**Hand-over after the visit to the water utility**

The utility runs its own pumping stations and workshops and makes its own asset plates. It wants a benchtop dot peen marking machine: a hard point is struck many times a second and traced over a metal plate lying on a table. With similar customers we plan for 1,200 machines a year.

What it must do:
- Mark anywhere in a field of 200 x 150 mm.
- Take aluminium, brass and steel plates from 0.5 to 15 mm thick, up to 5 kg, set for thickness by hand without tools.
- Strike at least 70 dots a second while moving at 40 mm/s.
- Keep a 200 mm row square to the plate's edge within 0.5 mm.
- Bring each plate of a batch to the same place without measuring.
- Let the user choose the depth of mark at the machine.
- Mark at the deepest setting for four minutes in every ten, in rooms up to 35 °C.

Where it stands:
- On a bench space 400 mm wide, 500 mm deep with its own cables, and 350 mm high.
- One person carries it between sites: 15 kg at most.
- 230 V mains on a standard appliance lead, 400 W. Most sites have no compressed air. Jobs come from a computer over USB.
- People lean on the table: 200 N.
- Live parts finger-safe to IP20. One control must stop both motion and striking.
- Grinding is done nearby, so expect metal dust.

Their own fitters keep the machines running. A worn point must be changed within ten minutes with hand tools, and parts that wear must be ordinary catalogue parts.

**Design reasoning**

**What moves, and over what**

The bench space settles the layout. If the plate moved under a fixed head, even a table no larger than the field would sweep 200 + 200 = 400 mm, which leaves nothing for a housing. It would also make the motors throw a 5 kg plate about. So the table stands still and the head travels.

A one-sided arm would need about 240 mm of reach from its upright to the far edge. I expect the striker to kick with about 40 N, and 40 N x 240 mm is nearly 10 N m at the root. A gantry with an upright on each side of the table avoids that. The base comes out 320 wide and 325 deep, with supply, boards and front-to-back drive under the table.

The gantry runs on two 12 mm hardened shafts, 225 mm between supports, with two ball bushes on each. With 25 N at midspan a shaft sags 25 x 225³ / (48 x 210,000 x 1,018) = 0.03 mm. Travel between the rubber bumpers is 160 mm front to back and 204 mm across, so the field has 1.5 mm to spare at its tightest edge.

Both axes get the same drive: a 57 mm frame stepper of 0.8 N m, a 20-tooth pulley and a 6 mm belt with 2 mm pitch. That gives 40 mm a turn, and 0.0125 mm a step at 16 microsteps. A leadscrew would be finer than lettering needs, and it would lie greased in the dust. The gantry with its head is about 3.7 kg. At 3 m/s² that takes 11 N; I allow 15 N for friction and conduit, so 26 N. The motor holds 0.8 / 0.00637 = 126 N and gives about half of that when running. There are no encoders. A lever switch gives home on each axis.

**Keeping the row straight**

The Y blocks are joined by an 8 mm steel tie. At each block a front dowel stands in a 4.03 mm hole and a rear one, 28 mm away, in a slot that points at it. Their spacing may scatter, yet the angle holds: 0.03 / 28 x 200 = 0.21 mm over a full row. Dowels place the uprights on the blocks, and hollow dowels round the bolts place the beam.

Across the beam I considered two shafts, but then four bores in two uprights must agree. One 10 mm shaft carries the carriage on two ball bushes, and two small ball bearings in a groove on top of the beam stop it from swinging. The stylus is 49 mm ahead of the shaft and the bearings 48 mm above it, so a 40 N kick puts 41 N on a bearing. I size the head's mounting for 60 N, which makes 61 N there. One bearing stands on an eccentric that takes out the play.

The uprights are one die casting used on both sides, 2,400 a year. The beam is an aluminium extrusion with screw ports and the bearing groove in its section, so milling is left for the ends, the motor seat, the idler slot and the groove's finish. Carriage, blocks and motor plate are milled aluminium. Base and covers are laser-cut, bent steel, which needs no tooling at this volume.

**Height without wobble**

A knob turns an M8 screw, 1.25 mm a turn, over 20 mm. Two 6 mm rods in plastic bushes look like guide enough, but 0.1 mm of clearance over a 22.6 mm bush becomes about 0.6 mm at the point, 130 mm below. That alone uses up the squareness limit. So a brass dovetail on the head runs in a 60 degree groove of the carriage, and a sprung pad pushes it into the flanks. The spring is 2.2 mm short of free at 53 N/mm, or about 117 N. With greased friction of 0.15 the slide holds 0.15 x (117 + 234) = 53 N, more than the kick. The head's weight and the spring round the screw add about 5 N each at the lowest setting. That makes 63 N against the 60, too thin a margin on an assumed friction: the grip is to be measured before release, and a stiffer pad spring must go in if it falls short. It stays fully engaged at both ends of travel and carries the coil's heat into the carriage.

**The blow**

With no compressed air, the striker is a solenoid: 180 turns at up to 17.5 A, 3,150 ampere-turns, for an estimated 34 N at the start of the stroke and 40 N at its end. The armature's conical end dips into a matching socket, which keeps the pull even over 7 mm. Shell, poles and armature are turned from free-cutting steel. Laminations would lose less to eddy currents but cannot be turned as round parts, so I accept the heat.

Armature, pin and stylus weigh 25 g. The return spring gives 5.7 N at rest and averages about 6.5 N over a 3 mm gap, so the return takes √(2 x 0.003 / 260) = 4.8 ms. A pulse lasts 2.4 ms at most, and 82 dots a second leave 12.2 ms for each.

The stylus is a 3 mm carbide rod with a brazed steel cap, guided by a stock bush of sintered bronze, 3 x 6 x 10, in an aluminium nose. A worn bush is pushed out through the nose's 4 mm mouth. A three-position selector sets the current at which each pulse ends, for an estimated 18, 30 or 45 mJ. The first dot of a row is lighter than those after it, and single strong dots from a cold coil are weaker still.

The strong blow makes about 30 W of heat while it strikes. I estimate that the head without its guard sheds 21 W with the coil 85 K above the room, about 4 K/W. At four minutes in ten that is 12 W x 4 = 48 K on average, or 83 °C in a 35 °C room, with a peak above that at the end of each spell. A 110 °C cut-out on the winding drops the stop relay.

**Table, wiring and supply**

The table is 4 mm steel on strips at front and rear, placed by two posts at its sides. As a full-width strip over 231 mm it sags 0.17 mm under 200 N. Two stainless strips on it form the corner for the plates.

An enclosed 24 V, 350 W supply feeds the boards. Green pulls in a relay; red drops it and cuts motors and coil together. A 10 mm conduit loops from the rear to the gantry's motor cover, and an 8 mm one arches from beside it to the head. Motor, switch and head unplug at that cover.

**Putting it together and opening it again**

The tub takes supply, boards and front cross member. The gantry is closed on its dowels, its rollers are set, and it comes in from the rear with its shafts. Then come the frame bars, rear cross member, Y motor and belt. Front cover, table and rear panel close the base. The head slides into the carriage last, and its top block is tightened only when the dovetail has placed it. Then its guard is screwed on.

To change a stylus the fitter raises the head, takes off its guard by two screws, puts a 3 mm pin in the nose and unscrews it. Spring and stylus come out with it: the cap must drop 10 mm to clear the shell, and the tip has 23 mm above the table. After strong marking the nose may be near the winding's 83 °C and burn him. So a U of 2 mm polycarbonate stands round the head, 5.7 mm clear of it in front and 12 mm at the sides, and ends level with the nose's tip. It is open above, below and behind for the air, so from behind, and from below when the head is raised, the nose can still be touched. For whoever lays in plates with bare hands that hazard stays open: a shield that covers the nose there too must be worked out. The guard is to be included in the heat test, and heat-proof gloves for the fitter come in the box.

**Against the brief**

- Field 200 x 150: met, with 204 x 160 of travel.
- Plates 0.5 to 15 mm: met. The tip rests 3 to 23 mm above the table, so a 3 mm gap can be set at both limits.
- Plates of 5 kg: met; they lie still, and their 49 N are a quarter of the leaning load.
- 70 dots a second at 40 mm/s: designed for 82, on axes that move at up to 100 mm/s; to be tested.
- Square within 0.5 mm: the tie's dowels use 0.21. The remaining joints and the table's setting by gauge are to be tested.
- Same place without measuring: the corner strips give the place, but nothing holds a light plate there under the blows and the moving point, so it isn't shown. The table must get a clamp for plates of 0.5 to 15 mm.
- Depth chosen at the machine: met, three settings; the marks themselves are to be tested.
- Four minutes in ten at 35 °C: 83 °C estimated on average for the bare head, and the guard adds to it; whether the peak stays under 110 °C with the guard on is to be tested. Continuous strong marking would trip the cut-out.
- Bench space: met at 325 wide over the screw heads and about 440 deep from the selector's knob to the conduit loop. Within the 500, the mains and USB leads have about 165 mm behind the rear panel. With the head right up the arch is at about 300.
- Mass: estimated 12.5 kg against 15; to be weighed.
- 230 V, 400 W, USB, no air: met; the fuse on the strike board, through which both boards are fed, is rated for a lasting load of 6.3 x 24 = 151 W, which leaves ample room for the supply's losses.
- Leaning, 200 N: met, with about 0.2 mm of sag. The table bends at 200 x 231 / 4 / 715 = 16 N/mm², and its steel yields at 235.
- IP20: for live parts, to be tested with the standard finger. For the housing as a whole it is missed: the slots beside the table are 18 mm wide, and IP20 must keep out a 12.5 mm ball. A finger in them meets the moving uprights and bearing blocks. A warning is not enough: covers that fold or roll up as the uprights travel must close the slots. At the ends of travel the uprights leave them only 18 to 21 mm; that room and their drag on the motors have to be worked out.
- One stop control: met.
- Dust: to be tested. Open ball bushes and bearings would let it in among their balls, so the ball bushes of both axes and the carriage's two bearings are sealed. For the bearings in the two belt idlers no seals are specified yet; idlers with sealed ones must go in. Filter mats cover the vents in floor and rear panel, but through the slots beside the table it can still reach the boards; this is the weakest point for service life. Friction with the seals is to be tested, and so is the heat of boards and supply with the mats on, now and with the slots closed, for those slots are now the base's largest air outlet.
- Stylus in ten minutes: to be timed, with the gloves on and the guard to be taken off and put back.
- Catalogue wearing parts: met for bearings, belts, motors, switches and the nose's bush; missed in the rest of the striker and in the height slide. The stylus is a standard carbide rod, but its brazed cap, the return spring, the armature's sleeve, the rubber cushion, the brass dovetail, its pad and the rods' bushes are ours. A headed carbide punch and a stock spring, cushion and rod bushes must come in, and their seats be worked out to suit. Will the utility take sleeve, dovetail and pad as spares from us?

The model that follows has neither the covers over the slots, nor sealed bearings in the idlers, nor the catalogue parts still missing in striker and height slide, nor the shield behind and below the nose, nor a plate clamp, and all five hold up its release.

design.py (build123d, millimetres) builds the pieces and their assembly, and ends with product, the parts list, where each made piece names the folder of its shop programs. Its other words: bodies: what moves as one, the first standing still; joins: how the copies of a body hold; joints: a tree, each at 0 in the pose drawn; holds_by: the pair that keeps a setting, or hand, or load; stops: copies that meet at the end of a range; couples: gears, screws, belts and cables; followers: pushed along until they touch; springs: their two ends; cables: drawn only; order: each copy with the way it comes from, and how far; show: about six seconds of the product at work; carries: the load of its use; yearly: how many are made in a year; spec: the ratings, loads, sizes and flows of such a product; drives: what moves each axis; tools: tool points with their payload. Part 1 of 4:

FILE: design.py
import math
from functools import cache

from build123d import *


UP, DOWN, RIGHT, LEFT, BACK, FORE = (0, 0, 1), (0, 0, -1), (1, 0, 0), (-1, 0, 0), (0, 1, 0), (0, -1, 0)
SIDES = (-1, 1)
ON = (Align.CENTER, Align.CENTER, Align.MIN)
UNDER = (Align.CENTER, Align.CENTER, Align.MAX)
PITCH = {2: 0.4, 3: 0.5, 4: 0.7, 5: 0.8, 6: 1, 8: 1.25}
CORE = {2: 1.6, 3: 2.5, 4: 3.3, 5: 4.2, 6: 5, 8: 6.8}
CLEAR = {3: 3.4, 4: 4.5, 5: 5.5, 6: 6.6}
WIDE = {3: 3.8, 4: 5}  # clearance holes that must take up the scatter of a bend
CLINCH = {3: 4.2, 4: 5.4}  # holes for self-clinching nuts
PRESS, BOND = 0.03, 0.03  # a seat is this much under what is pressed into it, or over what is set in retaining compound
SLIP, REAM_STOCK = 0.03, 0.2  # a hole is this much over the dowel that slips into it; a drill is this much under its reamer

# Base
BASE_W, BASE_Z, BASE_TOP = 320, 8, 74
FRONT_Y, SEAM_Y, OPENING_Y, REAR_Y = -175, -132, 118, 150
OPENING_W = 304
SKIN, SEAM_GAP = 1.5, 0.3
FLOOR_Z = BASE_Z + SKIN
INSIDE_X = BASE_W / 2 - SKIN
REAR_R, FRONT_R = 14, 6
CREASE_Z, SLOPE = 36, 28
BROW_Y = FRONT_Y + (BASE_TOP - CREASE_Z) * math.tan(math.radians(SLOPE))
FRONT_OUTLINE = [(SEAM_Y - SEAM_GAP, BASE_TOP), (BROW_Y, BASE_TOP), (FRONT_Y, CREASE_Z), (FRONT_Y, BASE_Z)]
CONTROL_RISE, CONTROL_HOLE = 16.5, 16.4  # 16 mm panel controls, up the slope from the crease
SELECTOR_X, STOP_X, START_X = -124, 88, 124
SCALE_R, SCALE_W, SCALE_SPAN, SCALE_T, SELECTOR_STEP = 15, 7, 140, 0.8, 45
COVER_SCREW_Y, COVER_SCREW_Z = -136.5, (15.5, 59.5)
FEET = [(s * 136, y) for s in SIDES for y in (-103, 128)]
LID_SCREWS = [(s * 100, 127) for s in SIDES]
SILL_Y, SILL_SCREWS = 136, [(s * 110, 141.5) for s in SIDES]  # bottom flange of the rear panel
CONNECTOR_X, CONNECTOR_Z, CONNECTOR_HOLE, CONNECTOR_PITCH = -22, 43, 19.5, 23
INLET_X, INLET_Z, INLET_CUT, INLET_PITCH = -74, 40, (47.5, 27.5), 60  # IEC 60320 C14 inlet with fuse and switch, on two screws
USB_X, USB_Z, USB_CUT, USB_PITCH = 16, 24, (13, 12), 30  # USB B panel socket
VENT_W, VENT_L, VENT_PITCH = 3, 30, 7
FILTER = (55, 40, 3)  # mats that are stuck over the vents from outside
STUD, PANEL_STUD, TABLE_STUD = 4, (-140, 48), (-104, 97)  # earth studs on the rear panel and under the table
EARTH_STUDS = [(-76, 129), (-62, 129), (-146, 112), (-2, 129)]  # in the tub, one for each lead: inlet, supply, rear panel and table

# Frame under the table
WEB_T, WEB_TOP, WING_X = 2, BASE_TOP - SKIN, INSIDE_X - 0.5  # the wings leave room for two coats of powder and the scatter of the bends
WEB_FRONT, WEB_REAR = -121, 104  # inner faces of the cross members
WEB_FOOT, WEB_FOOT_W, REAR_LEDGE, FRONT_LEDGE = 20, 292, 30, 19
FRONT_FOOT_SCREWS = [(x, WEB_FRONT - 13) for x in (-110, 0, 110)]
REAR_FOOT_SCREWS = [(x, WEB_REAR + 11) for x in (-120, 0, 120)]
MOTOR_NOTCH = (20, 100)
WIRE_WINDOW, PANEL_WIRE_HOLE = (-68, 32, 56, 30), (82, 35, 12)
BAR, BAR_X, BAR_Z = 12, 126.5, 65
TABLE_W, TABLE_REAR, TABLE_T, TABLE_TOP = 268, 117, 4, 79
TABLE_SCREWS = [(s * BAR_X, y) for s in SIDES for y in (-128, 111)]
TABLE_GAP = TABLE_TOP - TABLE_T - WEB_TOP
POSTS = [(s * BAR_X, (WEB_FRONT + WEB_REAR) / 2) for s in SIDES]  # under the table's middle screws; their spigots locate it
POST, POST_COLLAR, POST_FOOT, POST_SPIGOT, POST_H = 6, 10, 6, 1.3, TABLE_TOP - TABLE_T - BAR_Z - BAR / 2
REST_W, REST_L, REST_END = 8, 80, 5.5  # strips on the ledges that bear the table from each corner screw inward
FIELD_X, FIELD_Y = -100, 21  # the corner that the strips form
STRIP_W, STRIP_T, STRIP_SINK = 18, 2, 5.8
LONG_STRIP, LONG_PITCH, SHORT_STRIP, SHORT_PITCH = 110, 77, 62, 38
LONG_AT = (FIELD_X + 6 + LONG_STRIP / 2, FIELD_Y + STRIP_W / 2)
SHORT_AT = (FIELD_X - STRIP_W / 2, FIELD_Y - SHORT_STRIP / 2)
STRIP_SCREWS = [(LONG_AT[0] + s * LONG_PITCH / 2, LONG_AT[1]) for s in SIDES] + [(SHORT_AT[0], SHORT_AT[1] + s * SHORT_PITCH / 2) for s in SIDES]

# Supply and boards
SUPPLY, SUPPLY_AT, SUPPLY_HOLES, SUPPLY_STEP, SUPPLY_PITCH = (115, 215, 30), (-39, -11), (50, 150), 17, 9.5
BOARD_W, BOARD_L, BOARD_T, BOARD_HOLES, STANDOFF = 60, 92, 1.6, (52, 84), 8
BOARD_Z = BASE_Z + STANDOFF
STRIKE_BOARD_AT, MOTION_BOARD_AT = (66, -58), (66, 38)
VH_SIDE, XH_SIDE = 8.5 - BOARD_W / 2, 6.2 - BOARD_W / 2  # JST VH and XH headers that face the cable way on the left
XH_PITCH, PH_PITCH = 2.5, 2  # the start button alone has a JST PH plug, so that no lead of the front panel fits another's header
STRIKE_PLUGS = {"supply": (VH_SIDE, 30), "head": (VH_SIDE, 10), "link": (0, 41), "selector": (3, -30), "stop": (13, -30), "start": (22, -30)}
MOTION_PLUGS = {"usb": (XH_SIDE, 30), "x home": (XH_SIDE, 17), "y home": (XH_SIDE, 6), "x motor": (XH_SIDE, -18), "y motor": (25.5, 10), "link": (0, -41)}

# Belt drives, the same on both axes: NEMA 23 motor, 20 teeth of 2 mm pitch, 40 mm a turn
MOTOR_S, MOTOR_L, MOTOR_PITCH, MOTOR_PILOT, MOTOR_FLANGE, MOTOR_CAP = 56.4, 51, 47.14, 38.1, 5, 11
MOTOR_SHAFT, MOTOR_SHAFT_L, MOTOR_FLAT = 6.35, 21, 0.5
TEETH, BELT_PITCH, BELT_W, BELT_BACK, BELT_LAND = 20, 2, 6, 0.38, 0.25
PITCH_R = TEETH * BELT_PITCH / (2 * math.pi)
BELT_OUT, BELT_RISE = 19, 6.75  # motor flange to belt middle; pulley axis to belt back
PULLEY_D, PULLEY_HUB, PULLEY_W = 16, 7, 9
IDLER_D, IDLER_W, IDLER_SLOT, MOTOR_WASHER = 18, 10, 4, 0.8
IDLER_SPACER, IDLER_FOOT, IDLER_SPACER_HOLE = 10, (14, 10), 5.1  # a steel block that bridges the slot
CLAMP_L, CLAMP_T, CLAMP_SCREWS, CLAMP_EDGE, CLAMP_GROOVES = 10, 5, (-14.5, 10.5), 3, 5
CLAMP_CHANNEL, CLAMP_DEPTH, GROOVE_R = 7, 0.6, 0.75
SWITCH_T, SWITCH_PITCH, SWITCH_OUT, SWITCH_SHIFT, LEVER_AT = 6.4, 9.5, 13, 6, (-8.6, 7.6)
SWITCH_SCREW_PITCH, SWITCH_DROP, SWITCH_SETTING, TRIP = 9, 9, 1.4, 23.7  # on the bumper, the trip pin's axis stands TRIP from the bracket's seat
TRIP_PIN, TRIP_PIN_L, TRIP_SIDE = 4, 16, 13
DOWEL, TIE_DOWEL_L, LEG_DOWEL_L = 4, 16, 10

# Y axis
GANTRY_Y = 64
Y_SHAFT, Y_SHAFT_X, Y_SHAFT_Z, SPIGOT, SPIGOT_L = 12, 116, 33, 9, 1.5
Y_BUSH, Y_BUSH_L, Y_BUMPER = 21, 30, 2.5
Y_BLOCK_IN, Y_BLOCK_H, Y_BLOCK_L = 99, 28, 2 * Y_BUSH_L
Y_HOME = WEB_REAR - Y_BUMPER - Y_BUSH_L - GANTRY_Y
Y_END = GANTRY_Y - Y_BUSH_L - Y_BUMPER - WEB_FRONT
TIE_Z, TIE_T, TIE_WAIST = Y_SHAFT_Z + Y_BLOCK_H / 2, 8, 28
TIE_SCREWS = [(x, s * 23) for x in (103, 131) for s in SIDES]
LEG_SCREWS = [(s * 15, z * 8) for s in SIDES for z in SIDES]
TIE_DOWELS, LEG_DOWELS = [(103, s * 14) for s in SIDES], [s * 19 for s in SIDES]  # they hold the gantry square
TIE_SLOT = 1  # each rear dowel stands in a slot that is this much longer than wide and points at the front one
Y_BELT_X, Y_MOTOR_Y, Y_SPAN, Y_CLAMP = 28, 118, 228, 1
Y_MOTOR_X, Y_MOTOR_Z, Y_IDLER_Y = Y_BELT_X + BELT_OUT, TIE_Z - BELT_RISE, Y_MOTOR_Y - Y_SPAN
PLATE_T, PLATE_W, PLATE_FLOOR_SCREWS, PLATE_TOP_SCREW = 8, 57, (-16, 10), -4.5
WALL_OUT = IDLER_W / 2 + IDLER_SPACER  # belt middle to the face that carries the idler
IDLER_T, IDLER_LEG, IDLER_Z, IDLER_SCREWS, IDLER_SLACK = 4, 25, (-14, 6), (9, 20), 0.5
Y_SWITCH_X, Y_SWITCH_Z, WIRE_CLIP = -5, 65.5, (14, 50)

# Gantry
SPAN, UPRIGHT_W, UPRIGHT_T, UPRIGHT_WEB, UPRIGHT_TOP = 276, 52, 12, 4, 198
UPRIGHT_Z = Y_SHAFT_Z - Y_BLOCK_H / 2
RIM, RIM_R, RIB, RIB_AT, RIB_H, RIB_Z = 2.5, 7, 3, 13.5, 4.5, (54, 168.5)
DRAFT_OUT, DRAFT_IN = 1.5, 3
NOTCH_W, NOTCH_H, BOSS, BOLT_BOSS_H = 12, 5, 16.5, 2
EJECTORS = [(s * 19, z) for s in SIDES for z in (90, 144, 164.5, 191)] + [(0, z) for z in (90, 130.5, 158.5, 178.5)]
EJECTOR_D, EJECTOR_DEPTH = 4.5, 0.3
PORT_AT, PORT_Z, PORT_R, X_SWITCH_Z = 12.5, 178.5, 5, 170
X_SHAFT, X_SHAFT_Z, X_SHAFT_SEAT = 10, 146, 8
BEAM_D, BEAM_TOP, BEAM_BOTTOM, BEAM_WALL, BEAM_SKIN = 42, 197, 138, 4, 3
TRACK_W, TRACK_Z = 12, 189.5
COVER_T, BEAM_COVER_Z, BEAM_SCREW_X, BEAM_SCREW_Y = 1, 163.5, 75, -13
X_MOTOR_X, X_MOTOR_Z, X_SPAN = -107, 167.5, 234
BEAM_REAR = GANTRY_Y + BEAM_D / 2
X_BELT_Y = BEAM_REAR - BELT_OUT
PORT_RELIEF, SWITCH_WIRE_HOLE = 15, (-74, 188.5, 6)
RING_DOWEL, RING_DOWEL_L, RING_DOWEL_IN = 8, 8, 5  # hollow dowels round the bolts locate the beam on the uprights
HOOD_X, HOOD_Y, HOOD_Z, HOOD_TAB, HOOD_TAB_H = (-137.5, -69.5), 140, 151, 12, 16
HOOD_SCREWS = [(-144.5, GANTRY_Y + UPRIGHT_W / 2, 175), (-62, BEAM_REAR, 168)]
HOOD_HOLE, GROMMET_LIP = (118, 176, 14), 2  # for the long conduit's grommet
GRIP = 0.06  # plugs and receptacles spring open by this much as they are pushed home
POLE_PITCH, LEAD_SOCKET_T, LEAD_SOCKET_L, LEAD_PLUG_L, MATED, PEG = 3, 6, 14, 10, 7, 4  # keyed plugs for head, X motor and X home switch
HEAD_SOCKET, HEAD_SOCKET_IN, MOTOR_SOCKET_Y, SWITCH_SOCKET_Y = (98, 177), 3, 120, 100  # in and on the motor cover's right side
BEAM_CLIP, CLIP_SPACER = (-27, 188.5), 10  # holds the short conduit's rear end

# Carriage
CARRIAGE_X, CARRIAGE_W, CARRIAGE_T, CARRIAGE_Z = -98, 34, 8, 137
X_BUSH, X_BUSH_L, X_BUSH_SPAN, X_BUMPER = 19, 29, 68, 2
RING_IN, RING_W = 3.5, 1.3  # retaining ring groove of a ball bush
X_BLOCK_L = X_BUSH_SPAN - 2 * (RING_IN + RING_W)
X_BLOCK_Y, X_BLOCK_Z, X_PAD = (-22, 15.5), (-12, 11.5), X_MOTOR_Z - BELT_RISE - X_SHAFT_Z
X_REACH = (SPAN - X_BUSH_SPAN) / 2 - X_BUMPER
X_CLAMP, X_TRIP = 10, X_REACH - SPAN / 2 + TRIP
CARRIAGE_SCREWS = [(s * 5, z) for s in SIDES for z in (-3, 7.5)]
GROOVE_MOUTH, GROOVE_DEPTH, FLANK, GROOVE_LEAD = 20.5, 4.5, 60, (4, 8, 1.5)  # the dovetail that guides the head, and the ramp that lets its pad in
STOP_X_OFF, STOP_PIN, STOP_PIN_L, STOP_SLOT_W, STOP_SLOT_DEPTH = 7, 3, 8, 4, 2
TOP_Z, TOP_T, TOP_REAR, TOP_SCREWS, TOP_SINK = 207, 20, -7, (-17.5, -6), 4.5
ROLLER_D, ROLLER_W, ROLLER_SPACER = 10, 4, 3
ROLLERS = [(-s * 6, s * ((TRACK_W - ROLLER_D) / 2 - 0.02)) for s in SIDES]  # one on each wall of the track
ECCENTRIC, THROW, ECCENTRIC_SLOT = 6, 0.5, 1  # the rear roller stands on an eccentric, which is turned until the play is gone and then locked
ECCENTRIC_AT = (ROLLERS[1][0] + THROW, ROLLERS[1][1])
ROLLER_Z = TOP_Z - CARRIAGE_T - ROLLER_SPACER - ROLLER_W

# Height slide
HEAD_OUT = 49
HEAD_X, HEAD_Y = CARRIAGE_X, GANTRY_Y - HEAD_OUT
BARREL, HOLDER_Z, HOLDER_FLOOR, HOLDER_H, HOLDER_BORE, HOLDER_CUT = 42, 183, 8, 29, 36, 5
Z_DOWN, Z_UP = 4, TOP_Z - HOLDER_Z - HOLDER_FLOOR
ROD, ROD_L, RODS = 6, 50, [(s * 11, 5) for s in SIDES]
ROD_BUSH, ROD_FLANGE, ROD_FLANGE_T = 8, 10, 3
BEAD, BEAD_ROOM, BEAD_ROOM_DEPTH = 8.3, 8.8, 2.5  # the bush's bead springs out under its seat
Z_THREAD, COLLAR, COLLAR_T, KNOB_PIN, KNOB_PIN_L = 8, 12, 3, 6, 14
BRAKE_CORD, COLLAR_Z = 1.5, 1.2  # an O-ring, squeezed under the collar, keeps the screw from shaking round; it is greased
COLLAR_TOP = COLLAR_Z + COLLAR_T
NUT, NUT_FLANGE, NUT_FLANGE_T, NUT_PROUD, NUT_POCKET, NUT_POCKET_DEPTH = 12, 13.2, 2, 1.5, 13.5, 12
NUT_Z = TOP_Z + NUT_POCKET_DEPTH - NUT_FLANGE_T
NUT_L = TOP_Z + TOP_T + NUT_PROUD - NUT_Z
KNOB, KNOB_H, KNOB_HUB, KNOB_HUB_H, KNOB_Z, KNOB_SCREW_Z = 32, 13, 15.5, 11, 238.5, 5
HEIGHT_SPRING = {"wire": 0.9, "outer": 12, "active_coils": 6, "free_length": 36, "fitted_length": NUT_Z - HOLDER_Z - HOLDER_FLOOR}
HOLDER_SCREW_R, HOLDER_SCREW_ANGLES, HEAD_SINK = 11.5, (200, 270, 340), 3.2
HOLDER_SCREWS = [(HOLDER_SCREW_R * math.cos(math.radians(a)), HOLDER_SCREW_R * math.sin(math.radians(a))) for a in HOLDER_SCREW_ANGLES]
CLIP_AT, CLIP_TAB, CONDUIT = (-24.5, 11), 2, 8
SLIDE_SEAT, SLIDE_W, SLIDE_OVER, SLIDE_FLOAT, SLIDE_PLAY, SLIDE_SCREW_PITCH = 17, 19, 23, 0.3, 0.05, 20
PAD, PAD_L, PAD_CUP, PAD_ROOM = 11.5, 6, 4, 9.4
PAD_SPRING = {"wire": 1.6, "outer": 9, "active_coils": 3, "free_length": 13.2, "fitted_length": 11}

# Solenoid
SHELL_Z, SHELL_H, CAP_H = 129, 34, 20
CAP_Z = SHELL_Z + SHELL_H
SHELL_FLOOR, SHELL_BORE, SHELL_THREAD, NOSE_THREAD, FINE = 5, 36, 38, 16, 1
LEAD_Z, LEAD_ANGLE, LEAD_HOLE = 150, 165, 6
CAP_SCREW_R, CAP_SINK, CAP_NOTCH_W, CAP_NOTCH_H = 15, 5, 5, 7
CAP_SCREWS = [(CAP_SCREW_R * math.cos(math.radians(a)), CAP_SCREW_R * math.sin(math.radians(a))) for a in range(45, 360, 90)]
POLE_Z, POLE_T, POLE_H, POLE_ROOM, POLE_HOLE, TOP_POLE_T = SHELL_Z + SHELL_FLOOR, 2, 8.5, 6, 4.5, 6
SOCKET_R = 0.4  # the floor of the pole's socket stops the armature when a blow meets no work; its corner is rounded
BOBBIN_Z, BOBBIN_D, BOBBIN_FLANGE, BOBBIN_TOP = POLE_Z + POLE_T, 35, 1, 2.4
COIL_D = 34  # nine layers of twenty turns, 0.855 over the enamel, take 17.1 x 7.7 of its 17.6 x 8
CUT_OUT, CUT_OUT_R, CUT_OUT_NOTCH = (5.4, 13.5, 2.2), 9.2, 18  # the cut-out lies on the winding's end, in a notch of the upper flange that also lets the start lead out
BOBBIN_H = CAP_Z - TOP_POLE_T - BOBBIN_Z
COIL_H = BOBBIN_H - BOBBIN_FLANGE - BOBBIN_TOP
SLEEVE, SLEEVE_BORE, ARMATURE_L, VENT_R, STROKE = 16, 14, 18, 4.9, 7
CONE_TIP, CONE_BASE, CONE_H = 8.5, 10.7, 7  # the armature's end dips into the pole, whose rim is thick enough to pull evenly from the start
SLIT_W, SLIT_L, PIN_GRIP, PIN_RELIEF = 1.5, 26, 6, 4.2
BOBBIN_CORE = SLEEVE + 2 * BOBBIN_FLANGE
PIN, WASHER, WASHER_T, CUSHION_T = 4, 7, 1, 3
ARMATURE_Z = POLE_Z + POLE_H + STROKE + WASHER_T
CUSHION_Z = ARMATURE_Z + ARMATURE_L + WASHER_T
SLEEVE_L = CUSHION_Z + 0.3 - BOBBIN_Z  # the cushion presses the sleeve down
NOSE_STEPS = [(23.5, 12), (18.5, 19), (15, 12, 27), (10.5, 37.5)]  # diameter, or a cone's two, and depth under the shell
NOSE_L, NOSE_BORE, NOSE_SEAT = NOSE_STEPS[-1][-1], 8, 24.5
NOSE_BUSH, NOSE_BUSH_L, NOSE_MOUTH = 6, 10, 4  # a stock bush; a worn one is pushed out through the mouth
GUARD_T, GUARD_X, GUARD_REAR, GUARD_SPACER = 2, 35, 16, 6  # a plastic guard keeps hands off the hot head
GUARD_SINK, GUARD_TAP, GUARD_SCREWS = 0.3, 5, (4, 16)  # the sinks give its spacers a flat seat on the cap
GUARD_SEAT = BARREL / 2 - GUARD_SINK
GUARD_FRONT = GUARD_SEAT + GUARD_SPACER + GUARD_T
GUARD_Z = SHELL_Z - NOSE_L
GUARD_H = HOLDER_Z + HOLDER_H - GUARD_Z
NOSE_CORD, NOSE_RING_ROOM, NOSE_RING_DEPTH = 1.5, 19.5, 1.2  # a dry O-ring keeps the nose from shaking loose
TOMMY, TOMMY_DEPTH = 3, 5  # hole for a bar that tightens the nose and frees it when the stylus is changed
STYLUS, STYLUS_Z, STYLUS_CAP, STYLUS_CAP_H, STYLUS_SEAT = 3, TABLE_TOP + STROKE, 7, 5, 3
PIN_Z = POLE_Z + STYLUS_CAP_H
RETURN_Z = SHELL_Z - NOSE_SEAT
RETURN_SPRING = {"wire": 0.6, "outer": 5.5, "active_coils": 20, "free_length": 40, "fitted_length": POLE_Z - RETURN_Z}


def flank(depth):
    """Half the dovetail's width at that depth behind the carriage's face."""
    return SLIDE_W / 2 + depth / math.tan(math.radians(FLANK))


def at(x, y, z, way=UP, across=None):
    return Plane(origin=(x, y, z), z_dir=way, x_dir=across).location


def on_slope(x):
    """The place of a control on the sloping front."""
    a = math.radians(SLOPE)
    return at(x, FRONT_Y + CONTROL_RISE * math.sin(a), CREASE_Z + CONTROL_RISE * math.cos(a), (0, -math.cos(a), math.sin(a)), RIGHT)


def square(pitch, other=None, centre=(0, 0)):
    return [(centre[0] + a * pitch / 2, centre[1] + b * (other or pitch) / 2) for a in SIDES for b in SIDES]


def bent(t, radius, *corners):
    """Section of a sheet: its outer face runs anticlockwise through the corners, with that outer radius."""
    with BuildSketch() as section:
        with BuildLine():
            Polyline(*corners)
            offset(amount=t, side=Side.LEFT, kind=Kind.INTERSECTION)
        make_face()
        for corner in corners[1:-1]:
            outside, inside = section.vertices().sort_by_distance(corner)[:2]
            fillet(outside, radius)
            fillet(section.vertices().sort_by_distance(inside)[0], radius - t)
    return section.sketch


def section_along(axis, section, start, end, mode=Mode.ADD):
    """Extrudes a section drawn in the two other coordinates, in their usual order."""
    plane, way = {"x": (Plane.YZ.offset(start), RIGHT), "y": (Plane.XZ.offset(-start), BACK), "z": (Plane.XY.offset(start), UP)}[axis]
    extrude(plane * section, amount=end - start, dir=way, mode=mode)


def slab(x, y, z, mode=Mode.ADD):
    with Locations((sum(x) / 2, sum(y) / 2, sum(z) / 2)):
        Box(abs(x[1] - x[0]), abs(y[1] - y[0]), abs(z[1] - z[0]), mode=mode)


def drill(places, d, depth):
    with Locations(*places):
        Cylinder(d / 2, depth, align=UNDER, mode=Mode.SUBTRACT)


def tap(places, d, depth):
    """A blind thread; the core hole goes two pitches deeper."""
    drill(places, d, depth)
    drill(places, CORE[d], depth + 2 * PITCH[d])


def ream(places, d, depth):
    """A blind seat; the drill goes deeper than the reamer."""
    drill(places, d, depth)
    drill(places, round(d - REAM_STOCK, 1), depth + 0.5)


def lead_in(places, d, size=0.4):
    with Locations(*places):
        Cone(d / 2, d / 2 + size, size, align=UNDER, mode=Mode.SUBTRACT)


def turned(*outline):
    """Revolves an outline of radii and heights about z."""
    with BuildSketch(Plane.XZ) as half:
        Polygon(*outline, align=None)
    revolve(half.sketch, Axis.Z)


def ring(outer, bore, length):
    with BuildPart() as part:
        Cylinder(outer / 2, length, align=ON)
        Hole(bore / 2)
    return part.part


# ---------------------------------------------------------------- base

STANDOFFS = square(*BOARD_HOLES, STRIKE_BOARD_AT) + square(*BOARD_HOLES, MOTION_BOARD_AT)
SUPPLY_SCREWS = square(*SUPPLY_HOLES, SUPPLY_AT)
PLATE_X = Y_MOTOR_X - PLATE_T / 2
FLOOR_SCREWS = FRONT_FOOT_SCREWS + REAR_FOOT_SCREWS
PLATE_SCREWS = [(PLATE_X, Y_MOTOR_Y + y) for y in PLATE_FLOOR_SCREWS]


def make_base_tub():
    half, lip, bend = BASE_W / 2, OPENING_W / 2, 2 * SKIN
    with BuildPart() as tub:
        section_along("y", bent(SKIN, bend, (-lip, BASE_TOP), (-half, BASE_TOP), (-half, BASE_Z), (half, BASE_Z), (half, BASE_TOP), (lip, BASE_TOP)), SEAM_Y, REAR_Y)
        slab((-half, half), (OPENING_Y, REAR_Y), (BASE_TOP - REAR_R, BASE_TOP), Mode.SUBTRACT)
        with BuildSketch(Plane.YZ.offset(INSIDE_X), Plane.YZ.offset(-half)) as ears:
            with Locations((OPENING_Y, BASE_TOP - REAR_R - 1)):
                Rectangle(REAR_Y - OPENING_Y, REAR_R + 1, align=Align.MIN)
            fillet(ears.vertices().group_by(Axis.Y)[-1].sort_by(Axis.X)[-1], REAR_R)
            with Locations((OPENING_Y + SKIN / 2, BASE_TOP)):
                SlotOverall(3 * bend, SKIN, rotation=90, mode=Mode.SUBTRACT)  # bend relief
        extrude(amount=SKIN)
        slab((1 - half + bend, half - bend - 1), (FRONT_Y + SKIN + SEAM_GAP, SEAM_Y), (BASE_Z, FLOOR_Z))  # floor of the front cover
        for points, d in ((FEET, CLINCH[4]), (STANDOFFS, CLINCH[3]), (EARTH_STUDS, STUD), (SUPPLY_SCREWS, CLEAR[4]), (FLOOR_SCREWS + PLATE_SCREWS, WIDE[4]), (SILL_SCREWS, WIDE[3])):
            drill([(x, y, FLOOR_Z) for x, y in points], d, SKIN)
        with BuildSketch(Plane.XY.offset(BASE_Z)):  # air comes in under the boards
            with Locations(STRIKE_BOARD_AT, MOTION_BOARD_AT), GridLocations(0, VENT_PITCH, 1, 6):
                SlotOverall(VENT_L, VENT_W)
        extrude(amount=SKIN, mode=Mode.SUBTRACT)
    return tub.part


def make_rear_panel():
    half = INSIDE_X - 0.5
    with BuildPart() as panel:
        section_along("x", bent(SKIN, REAR_R, (REAR_Y, FLOOR_Z + 4), (REAR_Y, BASE_TOP), (OPENING_Y + 0.2, BASE_TOP)), -half, half)
        section_along("x", bent(SKIN, 2 * SKIN, (SILL_Y, FLOOR_Z), (REAR_Y, FLOOR_Z), (REAR_Y, FLOOR_Z + 5)), 2 - half, half - 2)
        drill([(x, y, BASE_TOP) for x, y in LID_SCREWS], WIDE[3], SKIN)
        drill([(x, y, FLOOR_Z + SKIN) for x, y in SILL_SCREWS], CLINCH[3], SKIN)
        with BuildSketch(Plane.XZ.offset(-REAR_Y)):
            with Locations((CONNECTOR_X, CONNECTOR_Z)):
                Circle(CONNECTOR_HOLE / 2)
                with Locations(*square(CONNECTOR_PITCH)):
                    Circle(CLINCH[3] / 2)
            with Locations((INLET_X, INLET_Z)):
                RectangleRounded(*INLET_CUT, 1)
                with GridLocations(INLET_PITCH, 0, 2, 1):
                    Circle(CLINCH[3] / 2)
            with Locations((USB_X, USB_Z)):
                RectangleRounded(*USB_CUT, 1)
                with GridLocations(USB_PITCH, 0, 2, 1):
                    Circle(CLEAR[3] / 2)
            with Locations((Y_MOTOR_X + MOTOR_L / 2, Y_MOTOR_Z - 2)), GridLocations(VENT_PITCH, 0, 7, 1):
                SlotOverall(VENT_L, VENT_W, rotation=90)
        extrude(amount=SKIN, mode=Mode.SUBTRACT)
    return panel.part


def make_front_panel():
    with BuildPart() as panel:
        section_along("x", bent(SKIN, FRONT_R, *FRONT_OUTLINE), -INSIDE_X, INSIDE_X)
        drill([on_slope(x) for x in (SELECTOR_X, STOP_X, START_X)], CONTROL_HOLE, SKIN)
    return panel.part


def make_front_cheek():
    """Lies flat: x and y are the machine's y and z."""
    with BuildPart() as cheek:
        with BuildSketch():
            with BuildLine():
                FilletPolyline(*FRONT_OUTLINE, radius=FRONT_R)
                Polyline(FRONT_OUTLINE[-1], (SEAM_Y - SEAM_GAP, BASE_Z), FRONT_OUTLINE[0])
            make_face()
        extrude(amount=SKIN, dir=UP)
        drill([(COVER_SCREW_Y, z, SKIN) for z in COVER_SCREW_Z], WIDE[3], SKIN)
    return cheek.part


def scale_ticks():
    return [[((SCALE_R + d) * math.cos(math.radians(a)), (SCALE_R + d) * math.sin(math.radians(a))) for d in (-2, 2)] for a in (-SELECTOR_STEP, 0, SELECTOR_STEP)]


def make_selector_scale():
    """Its three ticks are engraved by the laser."""
    with BuildPart() as scale:
        with BuildSketch(Plane.XZ.rotated((0, 0, -SCALE_SPAN / 2))):
            with Locations((SCALE_R, SCALE_T / 2)):
                Rectangle(SCALE_W, SCALE_T)
        revolve(axis=Axis.Z, revolution_arc=SCALE_SPAN)
        fillet(scale.edges().filter_by(Axis.Z), 1)
    return scale.part


def frame_holes(y, way):
    """Holes of a cross member's web for the Y shafts and the frame bars."""
    drill([at(s * Y_SHAFT_X, y, Y_SHAFT_Z, way) for s in SIDES], SPIGOT + 0.3, WEB_T)
    drill([at(s * BAR_X, y, BAR_Z, way) for s in SIDES], CLEAR[4], WEB_T)


def make_front_member():
    bend, low, high, wing = 2 * WEB_T, FLOOR_Z + 5.5, WEB_TOP - 5.5, WEB_FRONT - WEB_FOOT - 2
    with BuildPart() as member:
        section_along("x", bent(WEB_T, bend, (WEB_FRONT, low), (WEB_FRONT, WEB_TOP), (WEB_FRONT - FRONT_LEDGE, WEB_TOP)), -TABLE_W / 2, TABLE_W / 2)
        section_along("x", bent(WEB_T, bend, (WEB_FRONT - WEB_FOOT, FLOOR_Z), (WEB_FRONT, FLOOR_Z), (WEB_FRONT, high)), -WEB_FOOT_W / 2, WEB_FOOT_W / 2)
        section_along("z", bent(WEB_T, bend, (WING_X, wing), (WING_X, WEB_FRONT), (-WING_X, WEB_FRONT), (-WING_X, wing)), low, high)
        for s in SIDES:  # the wings reach down to the cover's lower screws
            slab((s * WING_X, s * (WING_X - WEB_T)), (wing, WEB_FRONT - 2 * bend), (FLOOR_Z + SKIN, low))
            drill([at(s * WING_X, COVER_SCREW_Y, z, (s, 0, 0)) for z in COVER_SCREW_Z], CLINCH[3], WEB_T)
        frame_holes(WEB_FRONT, BACK)
        drill([at(Y_BELT_X + WALL_OUT + x, WEB_FRONT, Y_MOTOR_Z, BACK) for x in IDLER_SCREWS], CLEAR[4], WEB_T)
        drill([at(PANEL_WIRE_HOLE[0], WEB_FRONT, PANEL_WIRE_HOLE[1], BACK)], PANEL_WIRE_HOLE[2], WEB_T)
        drill([(x, y, WEB_TOP) for x, y in TABLE_SCREWS if y < 0], CLINCH[3], WEB_T)
        drill([(x, y, FLOOR_Z + WEB_T) for x, y in FRONT_FOOT_SCREWS], CLINCH[4], WEB_T)
    return member.part


def make_rear_member():
    x, z, w, h = WIRE_WINDOW
    with BuildPart() as member:
        section_along("x", bent(WEB_T, 2 * WEB_T, (WEB_REAR + REAR_LEDGE, WEB_TOP), (WEB_REAR, WEB_TOP), (WEB_REAR, FLOOR_Z), (WEB_REAR + WEB_FOOT - 2, FLOOR_Z)), -TABLE_W / 2, TABLE_W / 2)
        slab(MOTOR_NOTCH, (WEB_REAR, REAR_Y), (FLOOR_Z, WEB_TOP - 2 * WEB_T), Mode.SUBTRACT)
        slab(MOTOR_NOTCH, (WEB_REAR, WEB_REAR + 2 * WEB_T + 1), (FLOOR_Z, WEB_TOP), Mode.SUBTRACT)
        with BuildSketch(Plane.XZ.offset(-WEB_REAR - WEB_T)):
            with Locations((x, z)):
                RectangleRounded(w, h, 6)
        extrude(amount=WEB_T, mode=Mode.SUBTRACT)
        frame_holes(WEB_REAR, FORE)
        drill([at(Y_SWITCH_X + s * SWITCH_SCREW_PITCH / 2, WEB_REAR, Y_SWITCH_Z, FORE) for s in SIDES], CLEAR[3], WEB_T)
        drill([(x, y, WEB_TOP) for x, y in TABLE_SCREWS + LID_SCREWS if y > 0], CLINCH[3], WEB_T)
        drill([(PLATE_X, Y_MOTOR_Y + PLATE_TOP_SCREW, WEB_TOP)], WIDE[4], WEB_T)
        drill([(x, y, FLOOR_Z + WEB_T) for x, y in REAR_FOOT_SCREWS], CLINCH[4], WEB_T)
    return member.part


FRAME_L, BAR_TAP, SHAFT_TAP = WEB_REAR - WEB_FRONT, 12, 14


def make_frame_bar():
    with BuildPart() as bar:
        Box(BAR, BAR, FRAME_L, align=ON)
        tap([at(0, 0, 0, DOWN), at(0, 0, FRAME_L)], 4, BAR_TAP)
        drill([at(0, BAR / 2, FRAME_L / 2, BACK)], POST - PRESS, BAR)
    return bar.part


def make_table_post():
    with BuildPart() as post:
        with Locations((0, 0, -POST_FOOT)):
            Cylinder(POST / 2, POST_FOOT + POST_H + POST_SPIGOT, align=ON)
        chamfer(post.edges().filter_by(GeomType.CIRCLE), 0.3)
        Cylinder(POST_COLLAR / 2, POST_H, align=ON)
        Hole(3 / 2)
    return post.part


def make_table_rest():
    with BuildPart() as rest:
        with BuildSketch():
            with Locations((REST_END - REST_L / 2, 0)):
                RectangleRounded(REST_L, REST_W, 1)
            Circle(WIDE[3] / 2, mode=Mode.SUBTRACT)
        extrude(amount=TABLE_GAP)
    return rest.part


POST_SEAT = POST_SPIGOT + 0.2


def make_table():
    with BuildPart() as table:
        with BuildSketch():
            with Locations((0, (SEAM_Y + TABLE_REAR) / 2)):
                RectangleRounded(TABLE_W, TABLE_REAR - SEAM_Y, 1)
        extrude(amount=TABLE_T)
        drill([(x, y, TABLE_T) for x, y in TABLE_SCREWS], WIDE[3], TABLE_T)
        drill([(x, y, TABLE_T) for x, y in POSTS], CLEAR[3], TABLE_T)
        drill([at(x, y, 0, DOWN) for x, y in POSTS], POST + SLIP, POST_SEAT)
        with Locations(*[(x, y, POST_SEAT) for x, y in POSTS]):  # the drill's point
            Cone((POST - REAM_STOCK) / 2, 0, 0.3 * (POST - REAM_STOCK), align=ON, mode=Mode.SUBTRACT)
        drill([(x, y, TABLE_T) for x, y in STRIP_SCREWS], 3, TABLE_T)
    return table.part


def locating_strip(length, pitch):
    with BuildPart() as strip:
        with BuildSketch():
            RectangleRounded(length, STRIP_W, 1)
        extrude(amount=STRIP_T)
        with Locations((0, 0, STRIP_T)), GridLocations(pitch, 0, 2, 1):
            CounterSinkHole(CLEAR[3] / 2, STRIP_SINK / 2, counter_sink_angle=90)
    return strip.part


def make_long_strip():
    return locating_strip(LONG_STRIP, LONG_PITCH)


def make_short_strip():
    return locating_strip(SHORT_STRIP, SHORT_PITCH)


def bare_board():
    with BuildPart() as board:
        Box(BOARD_W, BOARD_L, BOARD_T, align=ON)
        with Locations(*square(*BOARD_HOLES)):
            Hole(3.2 / 2)
    return board.part


def make_strike_board():
    return bare_board()


def make_motion_board():
    return bare_board()


# ---------------------------------------------------------------- Y axis

def make_y_shaft():
    r, spigot, end = Y_SHAFT / 2, SPIGOT / 2, FRAME_L + SPIGOT_L
    with BuildPart() as shaft:
        turned((0, -SPIGOT_L), (spigot - 0.3, -SPIGOT_L), (spigot, 0.3 - SPIGOT_L), (spigot, 0), (r - 0.4, 0), (r, 0.4),
               (r, FRAME_L - 0.4), (r - 0.4, FRAME_L), (spigot, FRAME_L), (spigot, end - 0.3), (spigot - 0.3, end), (0, end))
        tap([at(0, 0, -SPIGOT_L, DOWN), at(0, 0, end)], 6, SHAFT_TAP)
    return shaft.part


Y_BLOCK_TAP = 9


def make_y_block():
    """About the shaft's axis, with the upright's face toward +x."""
    out, top = SPAN / 2 - Y_SHAFT_X, Y_BLOCK_H / 2
    ends = [at(0, s * Y_BLOCK_L / 2, 0, (0, s, 0)) for s in SIDES]
    with BuildPart() as block:
        slab((Y_BLOCK_IN - Y_SHAFT_X, out), (-Y_BLOCK_L / 2, Y_BLOCK_L / 2), (-top, top))
        drill(ends[:1], Y_BUSH + BOND, Y_BLOCK_L)
        lead_in(ends, Y_BUSH + BOND)
        tap([(x - Y_SHAFT_X, y, top) for x, y in TIE_SCREWS], 4, Y_BLOCK_TAP)
        tap([at(out, y, z, RIGHT) for y, z in LEG_SCREWS], 5, Y_BLOCK_TAP)
        ream([(x - Y_SHAFT_X, y, top) for x, y in TIE_DOWELS], DOWEL - PRESS, TIE_DOWEL_L - TIE_T)
        ream([at(out, y, 0, RIGHT) for y in LEG_DOWELS], DOWEL - PRESS, LEG_DOWEL_L - UPRIGHT_WEB)
    return block.part


Y_TRIP = (Y_SWITCH_X - TRIP_SIDE, WEB_REAR - TRIP - Y_HOME - GANTRY_Y)
TIE_CLAMP_SCREWS = [(Y_BELT_X + y, Y_CLAMP) for y in CLAMP_SCREWS]
TIE_SEATS, TIE_SLOTS = [[(s * x, y) for s in SIDES] for x, y in TIE_DOWELS]


def tie_blank():
    with BuildPart() as blank:
        with BuildSketch() as plan:
            Rectangle(SPAN - 1, TIE_WAIST)
            with GridLocations(SPAN / 2 - 0.5 + Y_BLOCK_IN, 0, 2, 1):
                Rectangle(SPAN / 2 - 0.5 - Y_BLOCK_IN, Y_BLOCK_L - 1)
            fillet(plan.vertices(), 3)
        extrude(amount=TIE_T)
    return blank.part


def make_cross_tie():
    with BuildPart() as tie:
        add(tie_blank())
        drill([(s * x, y, TIE_T) for x, y in TIE_SCREWS for s in SIDES], CLEAR[4], TIE_T)
        drill([(x, y, TIE_T) for x, y in TIE_SEATS], DOWEL + SLIP, TIE_T)
        with BuildSketch():
            with Locations(*TIE_SLOTS):
                SlotCenterToCenter(TIE_SLOT, DOWEL + SLIP, rotation=90)
        extrude(amount=TIE_T, mode=Mode.SUBTRACT)
        drill([(x, y, TIE_T) for x, y in TIE_CLAMP_SCREWS], CLEAR[3], TIE_T)
        drill([(*Y_TRIP, TIE_T)], TRIP_PIN - PRESS, TIE_T)
    return tie.part


PLATE_LOW, PLATE_HIGH, PLATE_TAP = FLOOR_Z - Y_MOTOR_Z, WEB_TOP - WEB_T - Y_MOTOR_Z, 8
PLATE_STEP = SILL_Y - 1 - Y_MOTOR_Y  # the plate clears the rear panel's sill and shoulder
PLATE_OUTLINE = [(-PLATE_W / 2, PLATE_LOW), (PLATE_STEP - 4, PLATE_LOW), (PLATE_W / 2, PLATE_LOW + 4.8), (PLATE_W / 2, PLATE_HIGH - 5), (PLATE_W / 2 - 5, PLATE_HIGH), (-PLATE_W / 2, PLATE_HIGH)]


def make_motor_plate():
    """About the motor's axis: x and y are the machine's y and z, and the motor lies on top."""
    with BuildPart() as plate:
        with BuildSketch():
            Polygon(*PLATE_OUTLINE, align=None)
        extrude(amount=PLATE_T)
        drill([(0, 0, PLATE_T)], MOTOR_PILOT + 0.1, PLATE_T)
        lead_in([(0, 0, PLATE_T)], MOTOR_PILOT + 0.1)
        drill([(x, y, PLATE_T) for x, y in square(MOTOR_PITCH)], 4, PLATE_T)
        tap([at(x, PLATE_LOW, PLATE_T / 2, FORE) for x in PLATE_FLOOR_SCREWS] + [at(PLATE_TOP_SCREW, PLATE_HIGH, PLATE_T / 2, BACK)], 4, PLATE_TAP)
    return plate.part


def make_idler_bracket():
    """A length of angle: the foot lies on y = 0; the leg's face toward the idler is x = 0."""
    with BuildPart() as bracket:
        slab((0, IDLER_LEG), (0, IDLER_T), IDLER_Z)
        slab((0, IDLER_T), (0, IDLER_LEG), IDLER_Z)
        drill([at(x, 0, 0, FORE) for x in IDLER_SCREWS], 4, IDLER_T)
        with BuildSketch(Plane.YZ):
            with Locations((Y_IDLER_Y - WEB_FRONT + IDLER_SLACK, 0)):
                SlotCenterToCenter(IDLER_SLOT, CLEAR[5])
        extrude(amount=IDLER_T, mode=Mode.SUBTRACT)
    return bracket.part


def make_idler_spacer():
    with BuildPart() as spacer:
        Box(*IDLER_FOOT, IDLER_SPACER, align=ON)
        Hole(IDLER_SPACER_HOLE / 2)
    return spacer.part


def make_belt_clamp():
    """The belt runs along x, with its back on z = 0."""
    with BuildPart() as clamp:
        slab((-CLAMP_L / 2, CLAMP_L / 2), (CLAMP_SCREWS[0] - CLAMP_EDGE, CLAMP_SCREWS[1] + CLAMP_EDGE), (0, CLAMP_T))
        Box(CLAMP_L, CLAMP_CHANNEL, CLAMP_DEPTH, align=ON, mode=Mode.SUBTRACT)
        with BuildSketch(Plane.XZ) as grooves:
            with Locations((0, CLAMP_DEPTH)), GridLocations(BELT_PITCH, 0, CLAMP_GROOVES, 1):
                Circle(GROOVE_R)
        extrude(amount=CLAMP_CHANNEL / 2, both=True, mode=Mode.SUBTRACT)
        drill([(0, y, CLAMP_T) for y in CLAMP_SCREWS], 3, CLAMP_T)
    return clamp.part


SWITCH_SCREWS = [(SWITCH_OUT, -SWITCH_SHIFT + s * SWITCH_PITCH / 2) for s in SIDES]


def make_switch_bracket():
    """The foot lies on x = 0 with its two screws at z = 0; the switch lies on the shelf, where slots let its trip point be set."""
    with BuildPart() as bracket:
        section_along("y", bent(SKIN, 2 * SKIN, (0, 0), (0, -SWITCH_DROP), (SWITCH_OUT + 4, -SWITCH_DROP)), -SWITCH_SHIFT - 9, SWITCH_SCREW_PITCH)
        with BuildSketch(Plane.YZ):
            SlotCenterToCenter(SWITCH_SCREW_PITCH, SWITCH_SCREW_PITCH)
        extrude(amount=SKIN)
        drill([at(0, s * SWITCH_SCREW_PITCH / 2, 0, LEFT) for s in SIDES], CLINCH[3], SKIN)
        with BuildSketch(Plane.XY.offset(-SWITCH_DROP)):
            with Locations(*SWITCH_SCREWS):
                SlotCenterToCenter(SWITCH_SETTING, 2.2)
        extrude(amount=SKIN, mode=Mode.SUBTRACT)
    return bracket.part


# ---------------------------------------------------------------- gantry

BOLTS = [(s * PORT_AT, PORT_Z) for s in SIDES]
UPRIGHT_HOLES = [(BOLTS, CLEAR[6]), ([(s * SWITCH_SCREW_PITCH / 2, X_SWITCH_Z) for s in SIDES], CLEAR[3]), ([(y, Y_SHAFT_Z + z) for y, z in LEG_SCREWS], CLEAR[5])]
RING_DOWEL_SEAT = RING_DOWEL_L - RING_DOWEL_IN
RIM_SCREW = (-UPRIGHT_W / 2, HOOD_SCREWS[0][2], -HOOD_SCREWS[0][0] - SPAN / 2)  # five turns, right through the rim; it holds only the motor cover


@cache
def upright_casting():
    """As it leaves the die: the flat inner face lies on z = 0, and y is the height above the floor."""
    half, length = UPRIGHT_W / 2, UPRIGHT_TOP - UPRIGHT_Z
    lean = lambda height, angle: height * math.tan(math.radians(angle))
    rim_in = half - lean(UPRIGHT_T, DRAFT_OUT) - RIM + 0.5
    with BuildPart() as casting:
        with BuildSketch():
            with Locations((0, UPRIGHT_Z + length / 2)):
                Rectangle(UPRIGHT_W, length)
            with Locations((0, UPRIGHT_TOP)):
                RectangleRounded(NOTCH_W, 2 * NOTCH_H, 1, mode=Mode.SUBTRACT)
        extrude(amount=UPRIGHT_T, taper=DRAFT_OUT)
        with BuildSketch(Plane.XZ) as trough:
            Polygon((rim_in, UPRIGHT_T), (-rim_in, UPRIGHT_T), (lean(UPRIGHT_T - UPRIGHT_WEB, DRAFT_IN) - rim_in, UPRIGHT_WEB), (rim_in - lean(UPRIGHT_T - UPRIGHT_WEB, DRAFT_IN), UPRIGHT_WEB), align=None)
            fillet(trough.vertices().group_by(Axis.Y)[0], 1)
        extrude(amount=-UPRIGHT_TOP, mode=Mode.SUBTRACT)
        fillet(casting.edges().group_by(Axis.Z)[-1].group_by(Axis.Y)[-1], RIM_R)
        with BuildSketch(Plane.XY.offset(UPRIGHT_WEB)):
            with Locations(*[(s * RIB_AT, sum(RIB_Z) / 2) for s in SIDES]):
                SlotOverall(RIB_Z[1] - RIB_Z[0], RIB, rotation=90)
        extrude(amount=RIB_H, taper=DRAFT_IN)
        with BuildSketch(Plane.XY.offset(UPRIGHT_WEB)):
            with Locations((0, X_SHAFT_Z)):
                Circle(BOSS / 2 + 0.2)
        extrude(amount=UPRIGHT_T - UPRIGHT_WEB, taper=DRAFT_IN)
        with BuildSketch(Plane.XY.offset(UPRIGHT_WEB)) as bosses:
            with Locations(*BOLTS):
                Circle(BOSS / 2)
                with Locations((0, BOSS / 2 + 2)):
                    SlotOverall(10, RIB, rotation=90)
            fillet(bosses.vertices().filter_by_position(Axis.Y, PORT_Z + BOSS / 2 - 1, PORT_Z + BOSS / 2), 1.2)
        extrude(amount=BOLT_BOSS_H, taper=DRAFT_IN)
        web = casting.faces().filter_by(Plane.XY).filter_by_position(Axis.Z, UPRIGHT_WEB, UPRIGHT_WEB + 0.1).sort_by(SortBy.AREA)[-1]
        fillet([edge for root in web.inner_wires() for edge in root.edges()], 0.6)
        with BuildSketch():
            with Locations((0, X_SHAFT_Z)):
                Circle(X_SHAFT / 2 - 0.3)
        extrude(amount=X_SHAFT_SEAT - 0.3, taper=DRAFT_IN, mode=Mode.SUBTRACT)
        fillet(casting.edges(Select.LAST).filter_by(GeomType.CIRCLE).sort_by(Axis.Z)[-1], 0.8)
        with Locations(*[(x, y, UPRIGHT_WEB) for x, y in EJECTORS]):
            Cone(EJECTOR_D / 2 - 0.1, EJECTOR_D / 2, EJECTOR_DEPTH, align=UNDER, mode=Mode.SUBTRACT)
    return casting.part


def make_upright():
    with BuildPart() as upright:
        add(upright_casting())
        drill([at(0, X_SHAFT_Z, 0, DOWN)], X_SHAFT + BOND, X_SHAFT_SEAT)
        lead_in([at(0, X_SHAFT_Z, 0, DOWN)], X_SHAFT + BOND)
        ream([at(x, y, 0, DOWN) for x, y in BOLTS], RING_DOWEL - PRESS, RING_DOWEL_SEAT)
        lead_in([at(x, y, 0, DOWN) for x, y in BOLTS], RING_DOWEL - PRESS)
        drill([at(x, Y_SHAFT_Z, 0, DOWN) for x in LEG_DOWELS], DOWEL + SLIP, UPRIGHT_WEB)
        for points, d in UPRIGHT_HOLES:
            drill([at(x, y, 0, DOWN) for x, y in points], d, UPRIGHT_WEB + BOLT_BOSS_H)
        drill([at(*RIM_SCREW, LEFT)], 3, 4.5)
    return upright.part


PORT_TAP = 18

def beam_section(stock=0):
    """Seen along x: the rear wall, the roof with the rollers' track, the front lip and two screw ports. The track is extruded with stock for milling."""
    rear, front, track = BEAM_D / 2, COVER_T - BEAM_D / 2, TRACK_W / 2
    wall, lip, low, roof, under = rear - BEAM_WALL, front + BEAM_SKIN, BEAM_TOP - COVER_T, BEAM_TOP - COVER_T - BEAM_SKIN, TRACK_Z - BEAM_SKIN
    foot, crown, nose = PORT_Z - PORT_R, PORT_Z + PORT_R, PORT_AT - PORT_R
    return [(wall, BEAM_BOTTOM, 0.5), (rear, BEAM_BOTTOM, 0.5), (rear, BEAM_TOP, 1),
            (track - stock, BEAM_TOP, 0.3), (track - stock, TRACK_Z + stock, stock), (stock - track, TRACK_Z + stock, stock), (stock - track, low, 0.3),
            (front, low, 1.5), (front, foot, 1), (-nose, foot, 4.5), (-nose, crown, 4.5), (lip, crown, 1), (lip, roof, 1), (-track - BEAM_SKIN, roof, 1), (-track - BEAM_SKIN, under, 3),
            (track + BEAM_SKIN, under, 3), (track + BEAM_SKIN, roof + COVER_T, 1), (wall, roof + COVER_T, 1), (wall, crown, 1), (nose, crown, 4.5), (nose, foot, 4.5), (wall, foot, 0.5)]


def make_beam():
    """Runs along x; y is measured from the X shaft, z from the floor."""
    rear, corners = BEAM_D / 2, beam_section()
    behind = lambda x, z: at(x, rear, z, BACK)
    with BuildPart() as beam:
        with BuildSketch(Plane.YZ) as profile:
            Polygon(*[c[:2] for c in corners], align=None)
            for y, z, radius in [c for c in corners if c[2]]:
                fillet(profile.vertices().sort_by_distance((y, z, 0))[0], radius)
            with Locations(*BOLTS):
                Circle(CORE[6] / 2, mode=Mode.SUBTRACT)
        extrude(amount=SPAN / 2, both=True)
        ports = [at(s * SPAN / 2, y, z, (s, 0, 0)) for s in SIDES for y, z in BOLTS]
        drill(ports, 6, PORT_TAP)
        drill(ports, RING_DOWEL + SLIP, RING_DOWEL_IN + 0.2)
        drill([behind(X_MOTOR_X, X_MOTOR_Z)], MOTOR_PILOT + 0.1, BEAM_WALL)
        drill([behind(X_MOTOR_X, X_MOTOR_Z)], PULLEY_D + 4, PORT_RELIEF)
        drill([behind(x, z) for x, z in square(MOTOR_PITCH, centre=(X_MOTOR_X, X_MOTOR_Z))], 4, BEAM_WALL)
        drill([behind(HOOD_SCREWS[1][0], HOOD_SCREWS[1][2]), behind(*BEAM_CLIP)], 3, BEAM_WALL)
        drill([behind(*SWITCH_WIRE_HOLE[:2])], SWITCH_WIRE_HOLE[2], BEAM_WALL)
        with BuildSketch(Plane.XZ.offset(-rear)):
            with Locations((X_MOTOR_X + X_SPAN, X_MOTOR_Z)):
                SlotCenterToCenter(IDLER_SLOT, CLEAR[5])
        extrude(amount=BEAM_WALL, mode=Mode.SUBTRACT)
        drill([(s * BEAM_SCREW_X, BEAM_SCREW_Y, BEAM_TOP - COVER_T) for s in SIDES], 3, BEAM_SKIN)
    return beam.part


def make_beam_cover():
    with BuildPart() as cover:
        section_along("x", bent(COVER_T, 2 * COVER_T, (-TRACK_W / 2 - 1, BEAM_TOP), (-BEAM_D / 2, BEAM_TOP), (-BEAM_D / 2, BEAM_COVER_Z)), 0.3 - SPAN / 2, SPAN / 2 - 0.3)
        drill([(s * BEAM_SCREW_X, BEAM_SCREW_Y, BEAM_TOP) for s in SIDES], CLEAR[3], COVER_T)
    return cover.part


X_SHAFT_L = SPAN + 2 * X_SHAFT_SEAT - 0.4


def make_x_shaft():
    with BuildPart() as shaft:
        Cylinder(X_SHAFT / 2, X_SHAFT_L)
        chamfer(shaft.edges().filter_by(GeomType.CIRCLE), 0.8)
    return shaft.part


def socket_width(poles):
    return POLE_PITCH * (poles + 1)


PEG_Z = HOOD_Z + LEAD_SOCKET_L / 2


def make_motor_cover():
    (left, right), t, bend = HOOD_X, COVER_T, 2 * COVER_T
    (_, left_y, left_z), (_, right_y, right_z) = HOOD_SCREWS
    with BuildPart() as cover:
        section_along("x", bent(t, bend, (HOOD_Y, HOOD_Z), (HOOD_Y, BEAM_TOP), (BEAM_REAR + SEAM_GAP, BEAM_TOP)), left + bend, right - bend)
        section_along("y", bent(t, bend, (left + 2 * bend, BEAM_TOP), (left, BEAM_TOP), (left, HOOD_Z)), left_y + bend, HOOD_Y - bend - 0.5)
        section_along("y", bent(t, bend, (right, HOOD_Z), (right, BEAM_TOP), (right - 2 * bend, BEAM_TOP)), right_y + bend, HOOD_Y - bend - 0.5)
        for x in (left, right - t):  # the sides close the rear corners
            slab((x, x + t), (HOOD_Y - 2 * bend, HOOD_Y), (HOOD_Z, BEAM_TOP - bend - 1))
        section_along("z", bent(t, bend, (left - HOOD_TAB, left_y), (left + t, left_y), (left + t, left_y + 2 * bend)), left_z - HOOD_TAB_H / 2, left_z + HOOD_TAB_H / 2)
        section_along("z", bent(t, bend, (right - t, right_y + 2 * bend), (right - t, right_y), (right + HOOD_TAB, right_y)), right_z - HOOD_TAB_H / 2, right_z + HOOD_TAB_H / 2)
        drill([at(*p, FORE) for p in HOOD_SCREWS], CLEAR[3], t)
        drill([at(right, *HOOD_HOLE[:2], RIGHT)], HOOD_HOLE[2], t)
        drill([at(right, y, PEG_Z, RIGHT) for y in (SWITCH_SOCKET_Y, MOTOR_SOCKET_Y)], PEG + 0.3, t)
        with BuildSketch(Plane.YZ.offset(right)):
            with Locations(HEAD_SOCKET):
                RectangleRounded(socket_width(4) + 0.4, LEAD_SOCKET_T + 0.4, 0.5)
        extrude(amount=-t, mode=Mode.SUBTRACT)
    return cover.part


# ---------------------------------------------------------------- carriage; origins on the X shaft's axis

X_CLAMP_SCREWS = [(X_CLAMP, X_BELT_Y - GANTRY_Y + y) for y in CLAMP_SCREWS]
X_BLOCK_TAP, TRIP_SEAT = 8, 6.5


def make_bearing_block():
    ends = [at(s * X_BLOCK_L / 2, 0, 0, (s, 0, 0)) for s in SIDES]
    with BuildPart() as block:
        slab((-X_BLOCK_L / 2, X_BLOCK_L / 2), X_BLOCK_Y, X_BLOCK_Z)
        slab((X_CLAMP - CLAMP_L / 2, X_CLAMP + CLAMP_L / 2), X_BLOCK_Y, (X_BLOCK_Z[1], X_PAD))  # the belt is clamped on this pad
        drill(ends[:1], X_BUSH + BOND, X_BLOCK_L)
        lead_in(ends, X_BUSH + BOND)
        drill([(x, y, X_PAD) for x, y in X_CLAMP_SCREWS], CLEAR[3], X_PAD - X_BLOCK_Z[0])
        drill([(X_TRIP, -TRIP_SIDE, X_BLOCK_Z[1])], TRIP_PIN - PRESS, X_BLOCK_Z[1] - X_BLOCK_Z[0])
        tap([at(x, X_BLOCK_Y[0], z, FORE) for x, z in CARRIAGE_SCREWS], 4, X_BLOCK_TAP)
    return block.part


CARRIAGE_FACE, CARRIAGE_LOW, CARRIAGE_HIGH = X_BLOCK_Y[0] - CARRIAGE_T, CARRIAGE_Z - X_SHAFT_Z, TOP_Z - X_SHAFT_Z
STOP_Z = HOLDER_Z + HOLDER_FLOOR / 2
STOP_SLOT_END = STOP_Z - Z_DOWN - X_SHAFT_Z + (STOP_SLOT_W - STOP_PIN) / 2
GROOVE_FLOOR = CARRIAGE_FACE + GROOVE_DEPTH
LOCK_SCREW = (ECCENTRIC_AT[0], ECCENTRIC_AT[1] + ECCENTRIC / 2 + 5, CARRIAGE_HIGH - CARRIAGE_T / 2)
